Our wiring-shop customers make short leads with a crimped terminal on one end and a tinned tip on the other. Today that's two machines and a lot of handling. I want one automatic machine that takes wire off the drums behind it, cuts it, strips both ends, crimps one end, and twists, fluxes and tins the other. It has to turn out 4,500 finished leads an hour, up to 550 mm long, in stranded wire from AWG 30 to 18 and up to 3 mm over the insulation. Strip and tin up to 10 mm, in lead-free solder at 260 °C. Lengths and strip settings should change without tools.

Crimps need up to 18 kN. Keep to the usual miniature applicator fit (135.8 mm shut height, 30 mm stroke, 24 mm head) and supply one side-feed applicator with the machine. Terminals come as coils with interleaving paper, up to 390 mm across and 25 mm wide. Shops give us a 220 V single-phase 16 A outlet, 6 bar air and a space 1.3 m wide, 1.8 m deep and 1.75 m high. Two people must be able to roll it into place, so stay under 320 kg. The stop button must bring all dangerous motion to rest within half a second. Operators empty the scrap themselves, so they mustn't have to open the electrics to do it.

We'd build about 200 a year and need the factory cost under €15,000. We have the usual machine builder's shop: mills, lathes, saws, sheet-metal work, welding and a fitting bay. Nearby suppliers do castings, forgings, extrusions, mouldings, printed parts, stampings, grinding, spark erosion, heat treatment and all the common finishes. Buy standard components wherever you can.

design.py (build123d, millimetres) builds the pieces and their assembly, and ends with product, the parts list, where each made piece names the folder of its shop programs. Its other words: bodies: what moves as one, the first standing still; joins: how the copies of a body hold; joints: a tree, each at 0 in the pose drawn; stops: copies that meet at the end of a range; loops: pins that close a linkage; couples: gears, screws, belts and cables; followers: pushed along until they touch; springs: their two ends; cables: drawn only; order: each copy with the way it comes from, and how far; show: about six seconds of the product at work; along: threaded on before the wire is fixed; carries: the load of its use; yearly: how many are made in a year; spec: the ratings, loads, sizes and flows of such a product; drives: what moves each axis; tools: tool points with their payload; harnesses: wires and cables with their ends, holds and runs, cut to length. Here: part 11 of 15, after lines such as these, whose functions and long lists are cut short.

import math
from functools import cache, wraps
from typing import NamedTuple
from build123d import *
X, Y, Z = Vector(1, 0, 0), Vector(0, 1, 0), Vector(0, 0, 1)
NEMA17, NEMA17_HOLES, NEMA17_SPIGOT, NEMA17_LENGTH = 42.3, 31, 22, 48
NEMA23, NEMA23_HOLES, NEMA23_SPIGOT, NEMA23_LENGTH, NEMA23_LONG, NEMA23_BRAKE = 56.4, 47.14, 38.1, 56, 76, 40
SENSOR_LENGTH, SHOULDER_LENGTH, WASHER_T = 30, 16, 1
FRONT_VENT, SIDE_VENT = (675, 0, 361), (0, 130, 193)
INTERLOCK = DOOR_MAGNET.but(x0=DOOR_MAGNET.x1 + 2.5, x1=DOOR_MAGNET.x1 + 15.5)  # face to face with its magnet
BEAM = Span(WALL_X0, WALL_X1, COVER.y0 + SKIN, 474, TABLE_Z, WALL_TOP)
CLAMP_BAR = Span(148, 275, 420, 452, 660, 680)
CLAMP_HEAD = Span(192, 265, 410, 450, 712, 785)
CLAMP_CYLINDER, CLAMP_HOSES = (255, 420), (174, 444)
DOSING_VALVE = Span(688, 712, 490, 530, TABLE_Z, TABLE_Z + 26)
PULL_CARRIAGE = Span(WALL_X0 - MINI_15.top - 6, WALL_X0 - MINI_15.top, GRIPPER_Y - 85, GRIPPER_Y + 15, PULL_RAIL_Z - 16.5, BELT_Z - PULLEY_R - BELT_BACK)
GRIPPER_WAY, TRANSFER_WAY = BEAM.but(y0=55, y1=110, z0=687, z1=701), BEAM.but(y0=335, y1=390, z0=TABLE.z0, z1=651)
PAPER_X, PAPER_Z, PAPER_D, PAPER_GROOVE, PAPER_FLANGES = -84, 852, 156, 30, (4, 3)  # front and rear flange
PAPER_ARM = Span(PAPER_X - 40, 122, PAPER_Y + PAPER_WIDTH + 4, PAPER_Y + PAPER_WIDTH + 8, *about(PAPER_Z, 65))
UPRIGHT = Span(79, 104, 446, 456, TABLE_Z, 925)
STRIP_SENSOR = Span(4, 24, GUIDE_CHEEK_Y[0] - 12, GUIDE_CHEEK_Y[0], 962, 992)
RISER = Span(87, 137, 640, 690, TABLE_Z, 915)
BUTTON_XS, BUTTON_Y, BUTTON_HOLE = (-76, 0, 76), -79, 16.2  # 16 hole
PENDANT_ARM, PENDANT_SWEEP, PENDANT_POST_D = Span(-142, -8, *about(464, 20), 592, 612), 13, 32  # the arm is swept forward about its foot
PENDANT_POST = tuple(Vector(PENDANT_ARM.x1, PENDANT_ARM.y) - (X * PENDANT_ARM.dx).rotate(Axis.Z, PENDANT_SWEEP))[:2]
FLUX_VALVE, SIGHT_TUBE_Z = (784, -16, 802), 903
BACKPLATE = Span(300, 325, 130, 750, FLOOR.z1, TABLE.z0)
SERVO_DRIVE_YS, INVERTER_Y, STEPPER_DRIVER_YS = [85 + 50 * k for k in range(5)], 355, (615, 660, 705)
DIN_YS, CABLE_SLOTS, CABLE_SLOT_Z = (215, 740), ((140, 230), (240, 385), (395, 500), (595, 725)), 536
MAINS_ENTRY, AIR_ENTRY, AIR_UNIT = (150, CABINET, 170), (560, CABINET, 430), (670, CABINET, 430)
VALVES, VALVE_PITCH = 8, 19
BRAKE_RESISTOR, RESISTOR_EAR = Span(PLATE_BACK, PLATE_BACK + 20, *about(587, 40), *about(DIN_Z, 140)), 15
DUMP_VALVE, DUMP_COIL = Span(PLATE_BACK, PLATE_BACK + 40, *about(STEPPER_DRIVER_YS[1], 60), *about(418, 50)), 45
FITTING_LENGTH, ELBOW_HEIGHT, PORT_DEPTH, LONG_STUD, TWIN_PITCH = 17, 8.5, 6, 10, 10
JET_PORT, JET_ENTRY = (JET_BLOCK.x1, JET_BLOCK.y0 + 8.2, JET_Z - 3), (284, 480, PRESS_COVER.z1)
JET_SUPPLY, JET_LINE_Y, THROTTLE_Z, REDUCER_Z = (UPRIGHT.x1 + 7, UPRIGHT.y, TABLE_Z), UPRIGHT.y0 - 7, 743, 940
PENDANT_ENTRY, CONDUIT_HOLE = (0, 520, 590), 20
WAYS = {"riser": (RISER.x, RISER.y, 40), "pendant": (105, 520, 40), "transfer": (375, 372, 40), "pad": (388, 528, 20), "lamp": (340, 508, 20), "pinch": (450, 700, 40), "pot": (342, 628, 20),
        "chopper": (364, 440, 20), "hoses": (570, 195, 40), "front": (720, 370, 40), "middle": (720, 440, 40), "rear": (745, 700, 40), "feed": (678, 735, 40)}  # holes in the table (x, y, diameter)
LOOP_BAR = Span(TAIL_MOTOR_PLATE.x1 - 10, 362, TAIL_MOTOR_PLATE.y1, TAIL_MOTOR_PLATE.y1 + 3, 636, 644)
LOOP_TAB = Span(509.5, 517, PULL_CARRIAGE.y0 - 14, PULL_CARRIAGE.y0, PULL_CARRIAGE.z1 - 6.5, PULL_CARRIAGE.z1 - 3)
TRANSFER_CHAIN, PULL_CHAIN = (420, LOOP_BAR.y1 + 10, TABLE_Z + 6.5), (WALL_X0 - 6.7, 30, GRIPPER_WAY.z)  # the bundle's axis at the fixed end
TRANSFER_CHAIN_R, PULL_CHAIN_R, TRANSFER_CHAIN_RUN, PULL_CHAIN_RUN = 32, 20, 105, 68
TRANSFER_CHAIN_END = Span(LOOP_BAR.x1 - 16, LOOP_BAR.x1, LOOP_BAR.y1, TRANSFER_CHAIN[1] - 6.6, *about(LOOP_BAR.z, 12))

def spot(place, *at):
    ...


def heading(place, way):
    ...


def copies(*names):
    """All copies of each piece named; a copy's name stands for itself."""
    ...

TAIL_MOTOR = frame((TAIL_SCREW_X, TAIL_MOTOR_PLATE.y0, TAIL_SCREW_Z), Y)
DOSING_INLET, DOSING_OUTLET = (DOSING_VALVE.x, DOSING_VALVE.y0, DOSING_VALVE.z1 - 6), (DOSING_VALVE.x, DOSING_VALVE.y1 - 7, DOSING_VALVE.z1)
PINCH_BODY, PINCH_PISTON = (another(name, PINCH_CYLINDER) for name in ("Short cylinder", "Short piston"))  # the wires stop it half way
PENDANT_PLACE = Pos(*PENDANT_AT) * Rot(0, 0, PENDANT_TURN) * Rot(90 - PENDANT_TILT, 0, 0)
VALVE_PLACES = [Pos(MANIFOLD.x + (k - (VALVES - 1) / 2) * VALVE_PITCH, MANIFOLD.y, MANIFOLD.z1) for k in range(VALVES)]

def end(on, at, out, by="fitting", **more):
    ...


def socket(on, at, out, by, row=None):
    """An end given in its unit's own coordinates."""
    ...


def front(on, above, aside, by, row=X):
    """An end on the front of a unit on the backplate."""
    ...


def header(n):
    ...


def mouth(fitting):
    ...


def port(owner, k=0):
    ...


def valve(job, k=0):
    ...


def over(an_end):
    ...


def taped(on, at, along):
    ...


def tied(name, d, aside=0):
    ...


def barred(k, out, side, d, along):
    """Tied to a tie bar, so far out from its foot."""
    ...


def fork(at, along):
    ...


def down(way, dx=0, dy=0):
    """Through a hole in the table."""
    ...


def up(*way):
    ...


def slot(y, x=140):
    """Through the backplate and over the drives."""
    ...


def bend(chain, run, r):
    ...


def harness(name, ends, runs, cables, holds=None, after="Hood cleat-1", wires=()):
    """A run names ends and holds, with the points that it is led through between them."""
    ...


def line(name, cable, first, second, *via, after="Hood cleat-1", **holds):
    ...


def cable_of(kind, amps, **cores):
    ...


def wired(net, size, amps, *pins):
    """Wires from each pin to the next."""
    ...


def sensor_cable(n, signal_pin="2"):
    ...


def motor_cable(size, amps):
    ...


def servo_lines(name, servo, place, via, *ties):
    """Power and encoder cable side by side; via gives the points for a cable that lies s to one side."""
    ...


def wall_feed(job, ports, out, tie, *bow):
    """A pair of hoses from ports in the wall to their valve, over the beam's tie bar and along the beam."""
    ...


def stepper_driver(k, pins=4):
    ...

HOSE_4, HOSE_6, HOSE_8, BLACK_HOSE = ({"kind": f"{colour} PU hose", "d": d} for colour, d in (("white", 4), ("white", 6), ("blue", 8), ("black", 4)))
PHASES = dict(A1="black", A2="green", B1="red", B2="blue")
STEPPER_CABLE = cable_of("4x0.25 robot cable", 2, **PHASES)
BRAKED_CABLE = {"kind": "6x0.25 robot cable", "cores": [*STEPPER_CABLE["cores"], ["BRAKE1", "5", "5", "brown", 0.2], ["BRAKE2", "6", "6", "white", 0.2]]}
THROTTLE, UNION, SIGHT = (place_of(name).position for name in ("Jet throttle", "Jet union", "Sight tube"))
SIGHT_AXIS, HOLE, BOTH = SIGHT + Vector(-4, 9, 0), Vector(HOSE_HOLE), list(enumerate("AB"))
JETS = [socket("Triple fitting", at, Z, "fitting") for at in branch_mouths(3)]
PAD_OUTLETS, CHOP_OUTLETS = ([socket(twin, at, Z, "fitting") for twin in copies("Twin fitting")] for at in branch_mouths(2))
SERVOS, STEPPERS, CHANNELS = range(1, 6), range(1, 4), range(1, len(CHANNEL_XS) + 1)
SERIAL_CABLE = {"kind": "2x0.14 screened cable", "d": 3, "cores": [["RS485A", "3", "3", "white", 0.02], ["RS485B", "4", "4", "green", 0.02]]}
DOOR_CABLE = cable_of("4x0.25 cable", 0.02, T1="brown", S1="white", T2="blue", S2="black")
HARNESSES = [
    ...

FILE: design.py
    harness("Press sensors",
            {"top": socket("Top sensor", (0, 0, -50), -Z, "M8 4"), "strip": end("Strip sensor", (STRIP_SENSOR.x - 2, STRIP_SENSOR.y, STRIP_SENSOR.z0), -Z, "lead"), "J1": header(1), "J2": header(2)},
            [["top", (72, 700, 925), (90, 668, 945), (RISER.x - 8, RISER.y - 10, RISER.z1), *down("riser", -4, -10), (90, 600, 525), "join"],
             ["strip", "cheek", (18, 458, 645), (60, 490, 625), *down("pendant", 0, -12), "join"], ["join", "rear", "front", "fork"], ["fork", "J1"], ["fork", "J2"]],
            [(sensor_cable(1, "4"), "top", "J1"), (sensor_cable(2), "strip", "J2")],
            {"cheek": tied("strip sensor", 3.9), "join": fork((82, 440, 540), -Y), "rear": tied("press sensors", 7), "front": tied("board", 7), "fork": fork((220, 149, 412), X)}),
    harness("Table sensors",
            {**{f"J{n}": header(n) for n in CHANNELS[2:]}, "wire": socket("Wire sensor", (0, 0, 46), Z, "M8 4"),
             **{name: socket(f"Position sensor-{k}", (0, 0, -SENSOR_LENGTH), -Z, "lead") for k, name in enumerate(("tail", "twist", "dip"), 1)},
             **{f"flux {k}": socket(f"Flux switch-{k}", (0.5, 0, 11 * side), (1, 0, 3 * side), "lead") for k, side in ((1, -1), (2, 1))}},
            [*[[f"J{n}", "fan"] for n in CHANNELS[2:]], {"via": ["fan", (BACKPLATE.x0, 155, CABLE_SLOT_Z), "slot", (590, 150, 525), "front", "middle", "rear", "back"], "cover": "ties"},
             ["middle", (590, 420, 520), "home", (370, 412, 520), (340, 455, 515), *up("lamp", 3, -3), (348, 505, 600), "tail"],
             ["middle", (670, 415, 525), *up("middle", -12), (675, 440, 690), "twist"],
             ["back", (560, 690, 520), (470, 705, 520), *up("pinch", -4.5), (392, 725, 640), (395, 775, 800), "wire"],
             ["back", (665, 690, 525), *up("feed", 0, -10), (662, 727, 592), "loop", (590, 700, 620), "dip"],
             *[["back", (700, 670, 525), *up("rear", 4 * k - 16, -8), (690 + 22 * k, 645, 604), f"flux {k}"] for k in (1, 2)]],
            [(sensor_cable(n, "4" if name == "wire" else "2"), name, f"J{n}") for n, name in enumerate(("wire", "tail", "twist", "dip", "flux 1", "flux 2"), 3)],
            {"fan": fork((232, 152, 516), (-1, 0, -2)), "slot": tied("sensors", 12), "front": tied("front sensors", 12), "middle": fork((640, 360, 538), Y),
             "rear": tied("rear sensors", 10), "back": fork((640, 620, 540), Y), "loop": tied("dip home", 3.9), "home": tied("tail home", 3.9)}),
    harness("Valves", {"board": header(11), **{f"coil {n}": socket(f"Solenoid valve-{n}", (0, 76, 20), Y, "screw") for n in CHANNELS}},
            [{"via": ["board", (240, 220, 490), (BACKPLATE.x0, 215, CABLE_SLOT_Z), "under", (520, 215, 525), *up("hoses", -4, -11), (568, 205, 605), "to 1"], "cover": "sleeve"},
             [*[f"to {n}" for n in CHANNELS[:-1]], f"coil {VALVES}"], *[[f"to {n}", f"coil {n}"] for n in CHANNELS[:-1]]], [],
            {"under": tied("valves", 7), **{f"to {n}": fork(spot(VALVE_PLACES[n - 1], -16, 98, 12), X) for n in CHANNELS[:-1]}},
            wires=[*[w for n in CHANNELS for w in wired(f"Y{n}", "0.25 mm2 black", 0.11, f"board.{n + 1}", f"coil {n}.2")],
                   *[w for pin, half in ((1, CHANNELS[:4]), (10, CHANNELS[4:])) for w in wired("+24VS", "0.25 mm2 red", 0.44, f"board.{pin}", *[f"coil {n}.1" for n in half])]]),
    line("Left door switch", DOOR_CABLE, socket("Door switch-1", (INTERLOCK.dx / 2, 0, 8), -Y, "lead"), front("Safety relay", 18, 0, "pluggable 3.81 4"),
         (45, 628, 512), "tie", (55, 520, 480), (60, 430, 320), tie=tied("left door", 4.4)),
    line("Right door switch", DOOR_CABLE, socket("Door switch-2", (INTERLOCK.dx / 2, 0, 8), -Y, "lead"), front("Safety relay", -18, 0, "pluggable 3.81 4"),
         (745, 165, 510), (690, 100, 530), "tie", "corner", (200, 100, 450), (130, 280, 240), tie=tied("right door", 4.4), corner=tied("door corner", 4.4)),
    # Motors
    *servo_lines("Transfer", 1, 1, lambda s: [(700 + 2 * s, 318, 725), *down("front", s, -8), (728 + s, 300, 500), "transfer servo", (700, 105, 450 + 4 * s)], "transfer servo"),
    *servo_lines("Puller", 5, 2, lambda s: [(650, 318 + 2 * s, 755), (712 + s, 360, 670), *down("front", s, 8), (704 + s, 315, 490), "puller servo", (675, 145, 460 + 4 * s)],
                 "puller servo"),
    *servo_lines("Head strip", 3, 3, lambda s: [(725, 735 + 2 * s, 755), *down("rear", 0, s), (742 + s, 645, 505), "strip servo", (742 + s, 420, 450), (690, 230, 385 + 4 * s)],
                 "strip servo"),
    *servo_lines("Feeder", 4, 4, lambda s: [*down("feed", 1.6 * s, 8), (700 + s, 675, 495), "feed servo", (712 + s, 440, 450), (670, 280, 385 + 4 * s)], "feed servo"),
    *servo_lines("Cutter", 2, 5, lambda s: [(610 + 2 * s, 465, 290 - 2 * s), (655 + 2 * s, 370, 335)]),
    line("Press motor", motor_cable(0.75, 3.3), socket("Press motor", (-35, 80, 95), -X, "lead"), socket("Inverter", (36, 0, 138), Z, "pluggable 5.08 4"),
         (155, 695, 1026), (RISER.x + 10, RISER.y, RISER.z1), *down("riser"), (130, 590, 495), "tie", (BACKPLATE.x0, 415, CABLE_SLOT_Z), (400, 405, 470), (520, 405, 450), (555, 370, 410),
         tie=tied("press motor", 7.2)),
    line("Brake resistor", cable_of("2x0.75 silicone cable", 0.8, BP="brown", BR="black"), end("Brake resistor", (BRAKE_RESISTOR.x, BRAKE_RESISTOR.y + 12, BRAKE_RESISTOR.z1 - RESISTOR_EAR), Z, "lead"),
         socket("Inverter", (-36, 0, 138), Z, "pluggable 5.08 2"), (330, 560, 335), (342, 440, 300), (430, 415, 290), (520, 390, 305)),
    line("Twist motor", cable_of("4x0.25 robot cable", 2.8, **PHASES), socket("Twist motor", (NEMA23 / 2, 0, 10 - NEMA23_LONG), X, "lead"), stepper_driver(2),
         (695, 436, 660), *down("middle", -8, -8), (670, 490, 500), (625, 605, 515), "tie", *slot(STEPPER_DRIVER_YS[1] - 14, 230), tie=tied("twist motor", 4.8)),
    line("Dip motor", BRAKED_CABLE, socket("Dip motor", (0, 0, -NEMA23_LENGTH - NEMA23_BRAKE), -Z, "lead"), stepper_driver(3, 6),
         (770, 560, 680), (780, 520, 620), "tie", *down("middle", 4, 0), (680, 480, 485), (520, 680, 520), *slot(STEPPER_DRIVER_YS[2], 220),
         tie=tied("dip motor", 5.8)),
    line("Paper motor", cable_of("3x0.5 cable", 0.02, L="brown", N="blue", PE="green-yellow"), end("Paper motor", (PAPER_X + 24.5, PAPER_ARM.y1 + 10, PAPER_Z), X, "lead"),
         front("Terminal row", 0, 19, "pluggable 5.08 3", Y), "tape", (25, 560, 860), (60, 595, 885), (100, 635, 945), (RISER.x - 8, RISER.y, RISER.z1), *down("riser", -8, 8), (130, 680, 300),
         tape=taped("Paper arm", (-5, PAPER_ARM.y1 + 2.8, PAPER_Z), X)),
    line("Fan", cable_of("2x0.25 cable", 0.13, P24="red", M24="black"), end("Fan frame", Vector(FRONT_VENT) + (-46, 22, 0), -X, "lead"),
         front("Terminal row", 0, -55, "pluggable 3.81 2", Y), "panel", (560, 50, 160), "near", (170, 100, 118), "corner", "far", (135, 595, 190), after="Fan frame-1",
         panel=tied("fan lead", 4), near=tied("fan", 4), corner=tied("fan corner", 4), far=tied("fan end", 4)),
    harness("Pendant",
            {"controller": {**front("Controller", 0, 0, "D-sub 9"), "fitted_in_place": True}, "safety": {**front("Safety relay", 0, 0, "pluggable 3.81 4"), "fitted_in_place": True},
             "panel": socket("Touch panel", (55, 10, -34), (0, 2, -1), "lead"), **{name: socket(f"{name.title()} button", (0, 0, -30), -Z, "lead") for name in ("start", "reset", "stop")}},
            [["controller", "fork"], ["safety", (130, 420, 250), "fork"],
             {"via": ["fork", *up("pendant"), PENDANT_ENTRY, (-52, 492, 575), (-88, 464, 560), (-119, 446, 565), (*PENDANT_POST, PENDANT_ARM.z0), (*PENDANT_POST, 795), "head"], "cover": "conduit 10"},
             ["head", "panel"],
             *[{"via": ["head", spot(PENDANT_PLACE, x / 8 + 50, 45, -50), spot(PENDANT_PLACE, x, BUTTON_Y + 20, -50), name], "cover": "twisted"}
               for name, x in zip(("start", "reset", "stop"), BUTTON_XS)]],
            [(SERIAL_CABLE, "controller", "panel")], {"fork": fork((105, 500, 320), Z), "head": fork(spot(PENDANT_PLACE, 22, 76, -47), heading(PENDANT_PLACE, X))}, after="@pendant",
            wires=[w for net, colour, amps, *pins in (
                ("+24V_C", "red", 0.3, "controller.1", "panel.1"), ("GND", "black", 0.3, "controller.2", "panel.2"), ("+24V_C", "red", 0.01, "controller.5", "start.1"),
                ("START", "green", 0.01, "controller.6", "start.2"), ("+24V_C", "red", 0.01, "controller.7", "reset.1"), ("ACKNOWLEDGE", "yellow", 0.01, "controller.8", "reset.2"),
                *[(f"STOP{n}", "orange", 0.02, f"safety.{n}", f"stop.{n}") for n in range(1, 5)]) for w in wired(net, f"0.25 mm2 {colour}", amps, *pins)]),
    # The transfer's rolling loop: tail motor and tail clamp
    harness("Transfer loop",
            {"driver": stepper_driver(1), "motor": end("Tail motor", TAIL_MOTOR.position + (NEMA17 / 2, -5, 14), (4, 0, 1), "lead"),
             **{f"clamp {n}": port("Clamp cylinder", k) for k, n in BOTH}, **{f"valve {n}": valve("tail clamp", k) for k, n in BOTH}},
            [["clamp A", (260, 453, 790), "top"], ["clamp B", (264, 441, 795), "top"], ["top", (190, 444, 788), "head"],
             ["head", (*CLAMP_HOSES, CLAMP_BAR.z1), (*CLAMP_HOSES, CLAMP_BAR.z0), (193, 446, 631), "post"],
             ["post", (232, 395, 633), (250, 360, 644), (285, 356, 643), "moving"], ["motor", "moving"],
             {"via": ["moving", *bend("Transfer chain", TRANSFER_CHAIN_RUN, TRANSFER_CHAIN_R), "fixed"], "chain": True},
             ["fixed", *down("transfer"), "fork"], ["fork", (340, 420, 480), (345, 580, 510), *slot(STEPPER_DRIVER_YS[0], 220), "driver"],
             *[["fork", (410, 335, 490), (540, 215, 500), *up("hoses", -12 + 5 * k, 9), over(valve("tail clamp", k)), f"valve {n}"] for k, n in BOTH]],
            [(STEPPER_CABLE, "motor", "driver"), *[(BLACK_HOSE, f"clamp {n}", f"valve {n}") for _, n in BOTH]],
            {"top": taped("Clamp head", (CLAMP_HEAD.x - 7, CLAMP_HOSES[1] + 2, CLAMP_HEAD.z1 + 4.2), -X),
             "head": taped("Clamp head", (CLAMP_HEAD.x0 - 16.2, CLAMP_HOSES[1], 730), -Z), "post": tied("tail", 7),
             "moving": {"tie": "Loop bar-1", "at": [TRANSFER_CHAIN_END.x0 - 16, LOOP_BAR.y0, LOOP_BAR.z0 - 4.6], "along": list(X)},
             "fixed": {"by": "Transfer chain-1", "at": list(TRANSFER_CHAIN), "along": list(X)},
             "fork": {"at": [*WAYS["transfer"][:2], 520], "along": list(-Z)}}),
    # The puller's rolling loop
    harness("Gripper loop", {**{f"gripper {n}": port("Gripper body", k) for k, n in BOTH}, **{f"valve {n}": valve("gripper", k) for k, n in BOTH}},
            [*[[f"gripper {n}", (468 - 4 * k, 338 + 12 * k, 756 + 6 * k), (448 - 8 * k, 330, 740), (475, 312 - 5 * k, 728), "join"] for k, n in BOTH], ["join", "moving"],
             {"via": ["moving", *bend("Pull chain", PULL_CHAIN_RUN, PULL_CHAIN_R), "fixed"], "chain": True},
             *[["fixed", (BEAM.x, GRIPPER_WAY.y, GRIPPER_WAY.z), (590, 105 + 15 * k, 690), f"valve {n}"] for k, n in BOTH]],
            [(HOSE_4, f"gripper {n}", f"valve {n}") for _, n in BOTH],
            {"moving": {"tie": "Pull carriage-1", "at": [PULL_CHAIN[0], LOOP_TAB.y, LOOP_TAB.z0 - 4.1], "along": list(-Y), "after": "Pull carriage-1"},
             "join": {"at": [PULL_CARRIAGE.x, LOOP_TAB.y + 46, LOOP_TAB.z0 - 8], "along": [0.6, -0.8, 0]},
             "fixed": {"by": "Pull chain-1", "at": list(PULL_CHAIN), "along": list(-Y)}}),
    # Air
    line("Air inlet", HOSE_8, mouth("Supply fitting-2"), mouth("Supply fitting-3"), AIR_ENTRY, (500, 745, 425), (380, 757, 420), after="@rear panel"),
    line("Air supply", HOSE_8, mouth("Supply fitting-4"), mouth("Supply fitting-1"), (370, 565, 418), (520, 575, 420), (580, 400, 440), (560, 225, 510), *up("hoses", -12, -2), (543, 140, 590)),
    harness("Air guard",
            {"coil": end("Dump valve", (DUMP_VALVE.x + 11, DUMP_VALVE.y, DUMP_VALVE.z1 + DUMP_COIL / 2), X, "screw"), "switch": socket("Pressure switch", (0, 0, 36), Z, "lead"),
             "terminals": {**front("Terminal row", 0, -25, "pluggable 3.81 4", Y), "fitted_in_place": True}},
            [["coil", (366, 663, 490), "join"], ["switch", (404, 660, 445), (375, 672, 500), "join"], ["join", (BACKPLATE.x0, 675, CABLE_SLOT_Z), (205, 678, 520), (168, 640, 330), "terminals"]],
            [(cable_of("2x0.25 cable", 0.11, S24="brown", GND="blue"), "coil", "terminals"),
             ({"kind": "2x0.25 cable", "cores": [["P24", "1", "3", "brown", 0.01], ["AIR", "2", "4", "black", 0.01]]}, "switch", "terminals")],
            {"join": fork((338, 670, 528), (-1, 0, 1))}),
    wall_feed("upper pad", (4, 5), 80, "pad hoses", (576, 310, 804)),
    wall_feed("head clamp", (7, 6), 115, "clamp hoses", (594, 305, 790)),
    *[hose for k, n in BOTH for hose in (
        line(f"Upper pad {n}", HOSE_4, port("Pad cylinder-1", k), port("Wall", k), (432, 502 + 13 * k, 770 + 12 * k), (461, 498 + 14 * k, 800)),
        line(f"Head clamp {n}", HOSE_4, port("Head cylinder", k), port("Wall", 3 - k), (479, 635 - 15 * k, 745 + 25 * k), (474, 615 - 15 * k, 800)),
        line(f"Lower pad {n}", BLACK_HOSE, port("Pad cylinder-2", k), PAD_OUTLETS[k], (390, 520, 635 - 22 * k), *down("pad", -3 + 6 * k), (400, 565, 515), (545, 560, 505), "tie",
             (560, 240, 505), *up("hoses", 5 * k - 1, 13), over(PAD_OUTLETS[k]), tie=tied("lower pad hoses", 4, 4.2 * k - 2.1)),
        line(f"Chopper {n}", BLACK_HOSE, port("Short cylinder-1", k), CHOP_OUTLETS[k], *down("chopper", 6 * k - 3, 2), (400, 420, 490), (490, 345, 490), "tie",
             (540, 205, 510), *up("hoses", 12, 8 - 5 * k), over(CHOP_OUTLETS[k]), tie=tied("chopper hoses", 4, 4.2 * k - 2.1)),
        line(f"Pinch {n}", HOSE_4, port(PINCH_BODY, k), valve("pinch", k), *down("pinch", 0, -3 + 6 * k), (500, 670, 510), (585, 560, 510), "tie", (580, 240, 505),
             *up("hoses", 5 * k - 1, 3), over(valve("pinch", k)), tie=tied("pinch hoses", 4, 4.2 * k - 2.1)),
        line(f"Flux shuttle {n}", HOSE_4, port("Flux cylinder", k), valve("flux shuttle", k), (740 + 42 * k, 560, 620), "tie", (775, 250, 640),
             over(valve("flux shuttle", k)), tie=tied("shuttle hoses", 4, 4.2 * k - 2.1)))],
    line("Jet feed", HOSE_4, port("Table", 1), JETS[1], (111, 425, 515), "tie", (98, 250, 548), (130, 150, 535), (300, 105, 535), "corner", (540, 170, 510), *up("hoses", 8, -10), over(JETS[1]),
         tie=tied("jet", 4), corner=tied("jet corner", 4)),
    line("Slug jet", HOSE_4, {**port("Beam"), "after": "Beam brace-1"}, JETS[0], "near", "far", (600, 150, 720), (720, 95, 720), near=tied("slug jet", 4), far=tied("slug jet front", 4)),
    line("Eject jets", BLACK_HOSE, port("Carrier chute"), JETS[2], (336, 500, 620), *down("lamp", -3, -3), (345, 540, 500), (420, 572, 495), (565, 570, 495), "tie",
         (605, 250, 505), *up("hoses", 13, -4), over(JETS[2]), tie=tied("eject jets", 4)),
    line("Jet supply", HOSE_6, mouth("Jet fitting-1"), end("Jet throttle", THROTTLE + X * FITTING_LENGTH, X),
         "tape", (139, 410, 915), (186, 375, 892), (203, 366, 836), (180, 366, 784), (140, 385, 754),
         tape=taped("Upright", (UPRIGHT.x1 + 3.2, UPRIGHT.y, 850), (0, -1, 3)), after="@strip guide"),
    line("Jet riser", BLACK_HOSE, end("Jet throttle", THROTTLE + Z * FITTING_LENGTH, Z), end("Jet union", (UPRIGHT.x, JET_LINE_Y, UPRIGHT.z1), -Z)),
    line("Jet loop", HOSE_6, end("Jet union", UNION + Z * 13, Z), port("Jet block"),
         (76, 455, 1006), (92, 465, 1059), (136, 480, 1097), (183, 480, 1110), (230, 480, 1092), (268, 480, 1045), JET_ENTRY, (288, 460, 860), (262, *JET_PORT[1:])),
    # Flux
    line("Flux drip", HOSE_4, port("Bottle holder"), end("Sight tube", SIGHT_AXIS + Z * 21, Z), after="Sight tube-1"),
    line("Flux link", HOSE_4, end("Sight tube", SIGHT_AXIS - Z * 21, -Z), end("Flux valve", Vector(FLUX_VALVE) + Z * 16, Z), after="Sight tube-1"),
    line("Flux feed", HOSE_4, end("Flux valve", Vector(FLUX_VALVE) - Z * 16, -Z), end("Dosing valve", DOSING_INLET, -Y),
         (788, -8, 455), (780, -6, 368), (749, -4, 275), "low", (619, -4, 222), (557, -4, 255), (537, -4, 323), "high", HOLE - X * 2.5,
         (600, 120, 480), "tie", (690, 420, 515), *up("middle", -8, 8), tie=tied("flux", 4),
         low=tied("flux loop", 4), high=taped("Front panel", (545, -2.2, 407), (1, 0, 6)), after="Sight tube-1"),
    line("Flux dose", HOSE_4, end("Dosing valve", DOSING_OUTLET, Z), port("Flux spout"), (690, 535, 640), "bar", (622, 560, 646), (600, 600, 647), (576, 603, 648), bar=barred(2, 118, Y, 4, -X)),
    line("Dosing valve", cable_of("2x0.25 cable", 0.11, FLUX="brown", M24="blue"), end("Dosing valve", (DOSING_VALVE.x, DOSING_VALVE.y0 + 2, DOSING_VALVE.z1 + 18), -Y, "lead"),
         front("Controller", 0, 25, "pluggable 3.81 2"), *down("middle", 2, 10), (690, 500, 505), (630, 660, 520), "tie", *slot(628, 200), (125, 545, 330), tie=tied("dosing valve", 4)),
    line("Flux drain", HOSE_4, port("Table"), socket("Drain tap", (10, 0, 4.5), X, "fitting"),
         (565, 450, 490), (566, 120, 472), HOLE + X * 2.5, "high", (591, -8, 331), (625, -8, 264), (679, -8, 250), (745, -8, 290), (785, -14, 400),
         (792, -14, 500), "top", (755, -5, 480), "side", (734, -5, 306), (675, -5, 275),
         high=taped("Front panel", (577, -2.2, 412), (1, 0, -8)), top=taped("Front panel", (770, -2.2, 535), -X),
         side=taped("Front panel", (762, -2.2, 384), (-1, 0, -5)), after="Sight tube-1"),
]


# ======================================================================== Order of assembly


def put(names, *moves):
    """One step; the moves lead from the piece's place outward."""
    step = {"put": copies(*([names] if isinstance(names, str) else names))}
    if len(moves) == 1:
        return {**step, "from": list(moves[0].normalized()), "travel": round(moves[0].length, 1)}
    return {**step, "path": [list(m) for m in moves]} if moves else step


def group(name, *steps):
    return {"group": name, "steps": list(steps)}


def unit(name, steps, *moves):
    """Built aside, then put in."""
    return [group(name, *steps), put(f"@{name}", *moves)]


def bearing(name, k):
    return [f"{name} bearing outer-{k}", f"{name} bearing inner-{k}"]
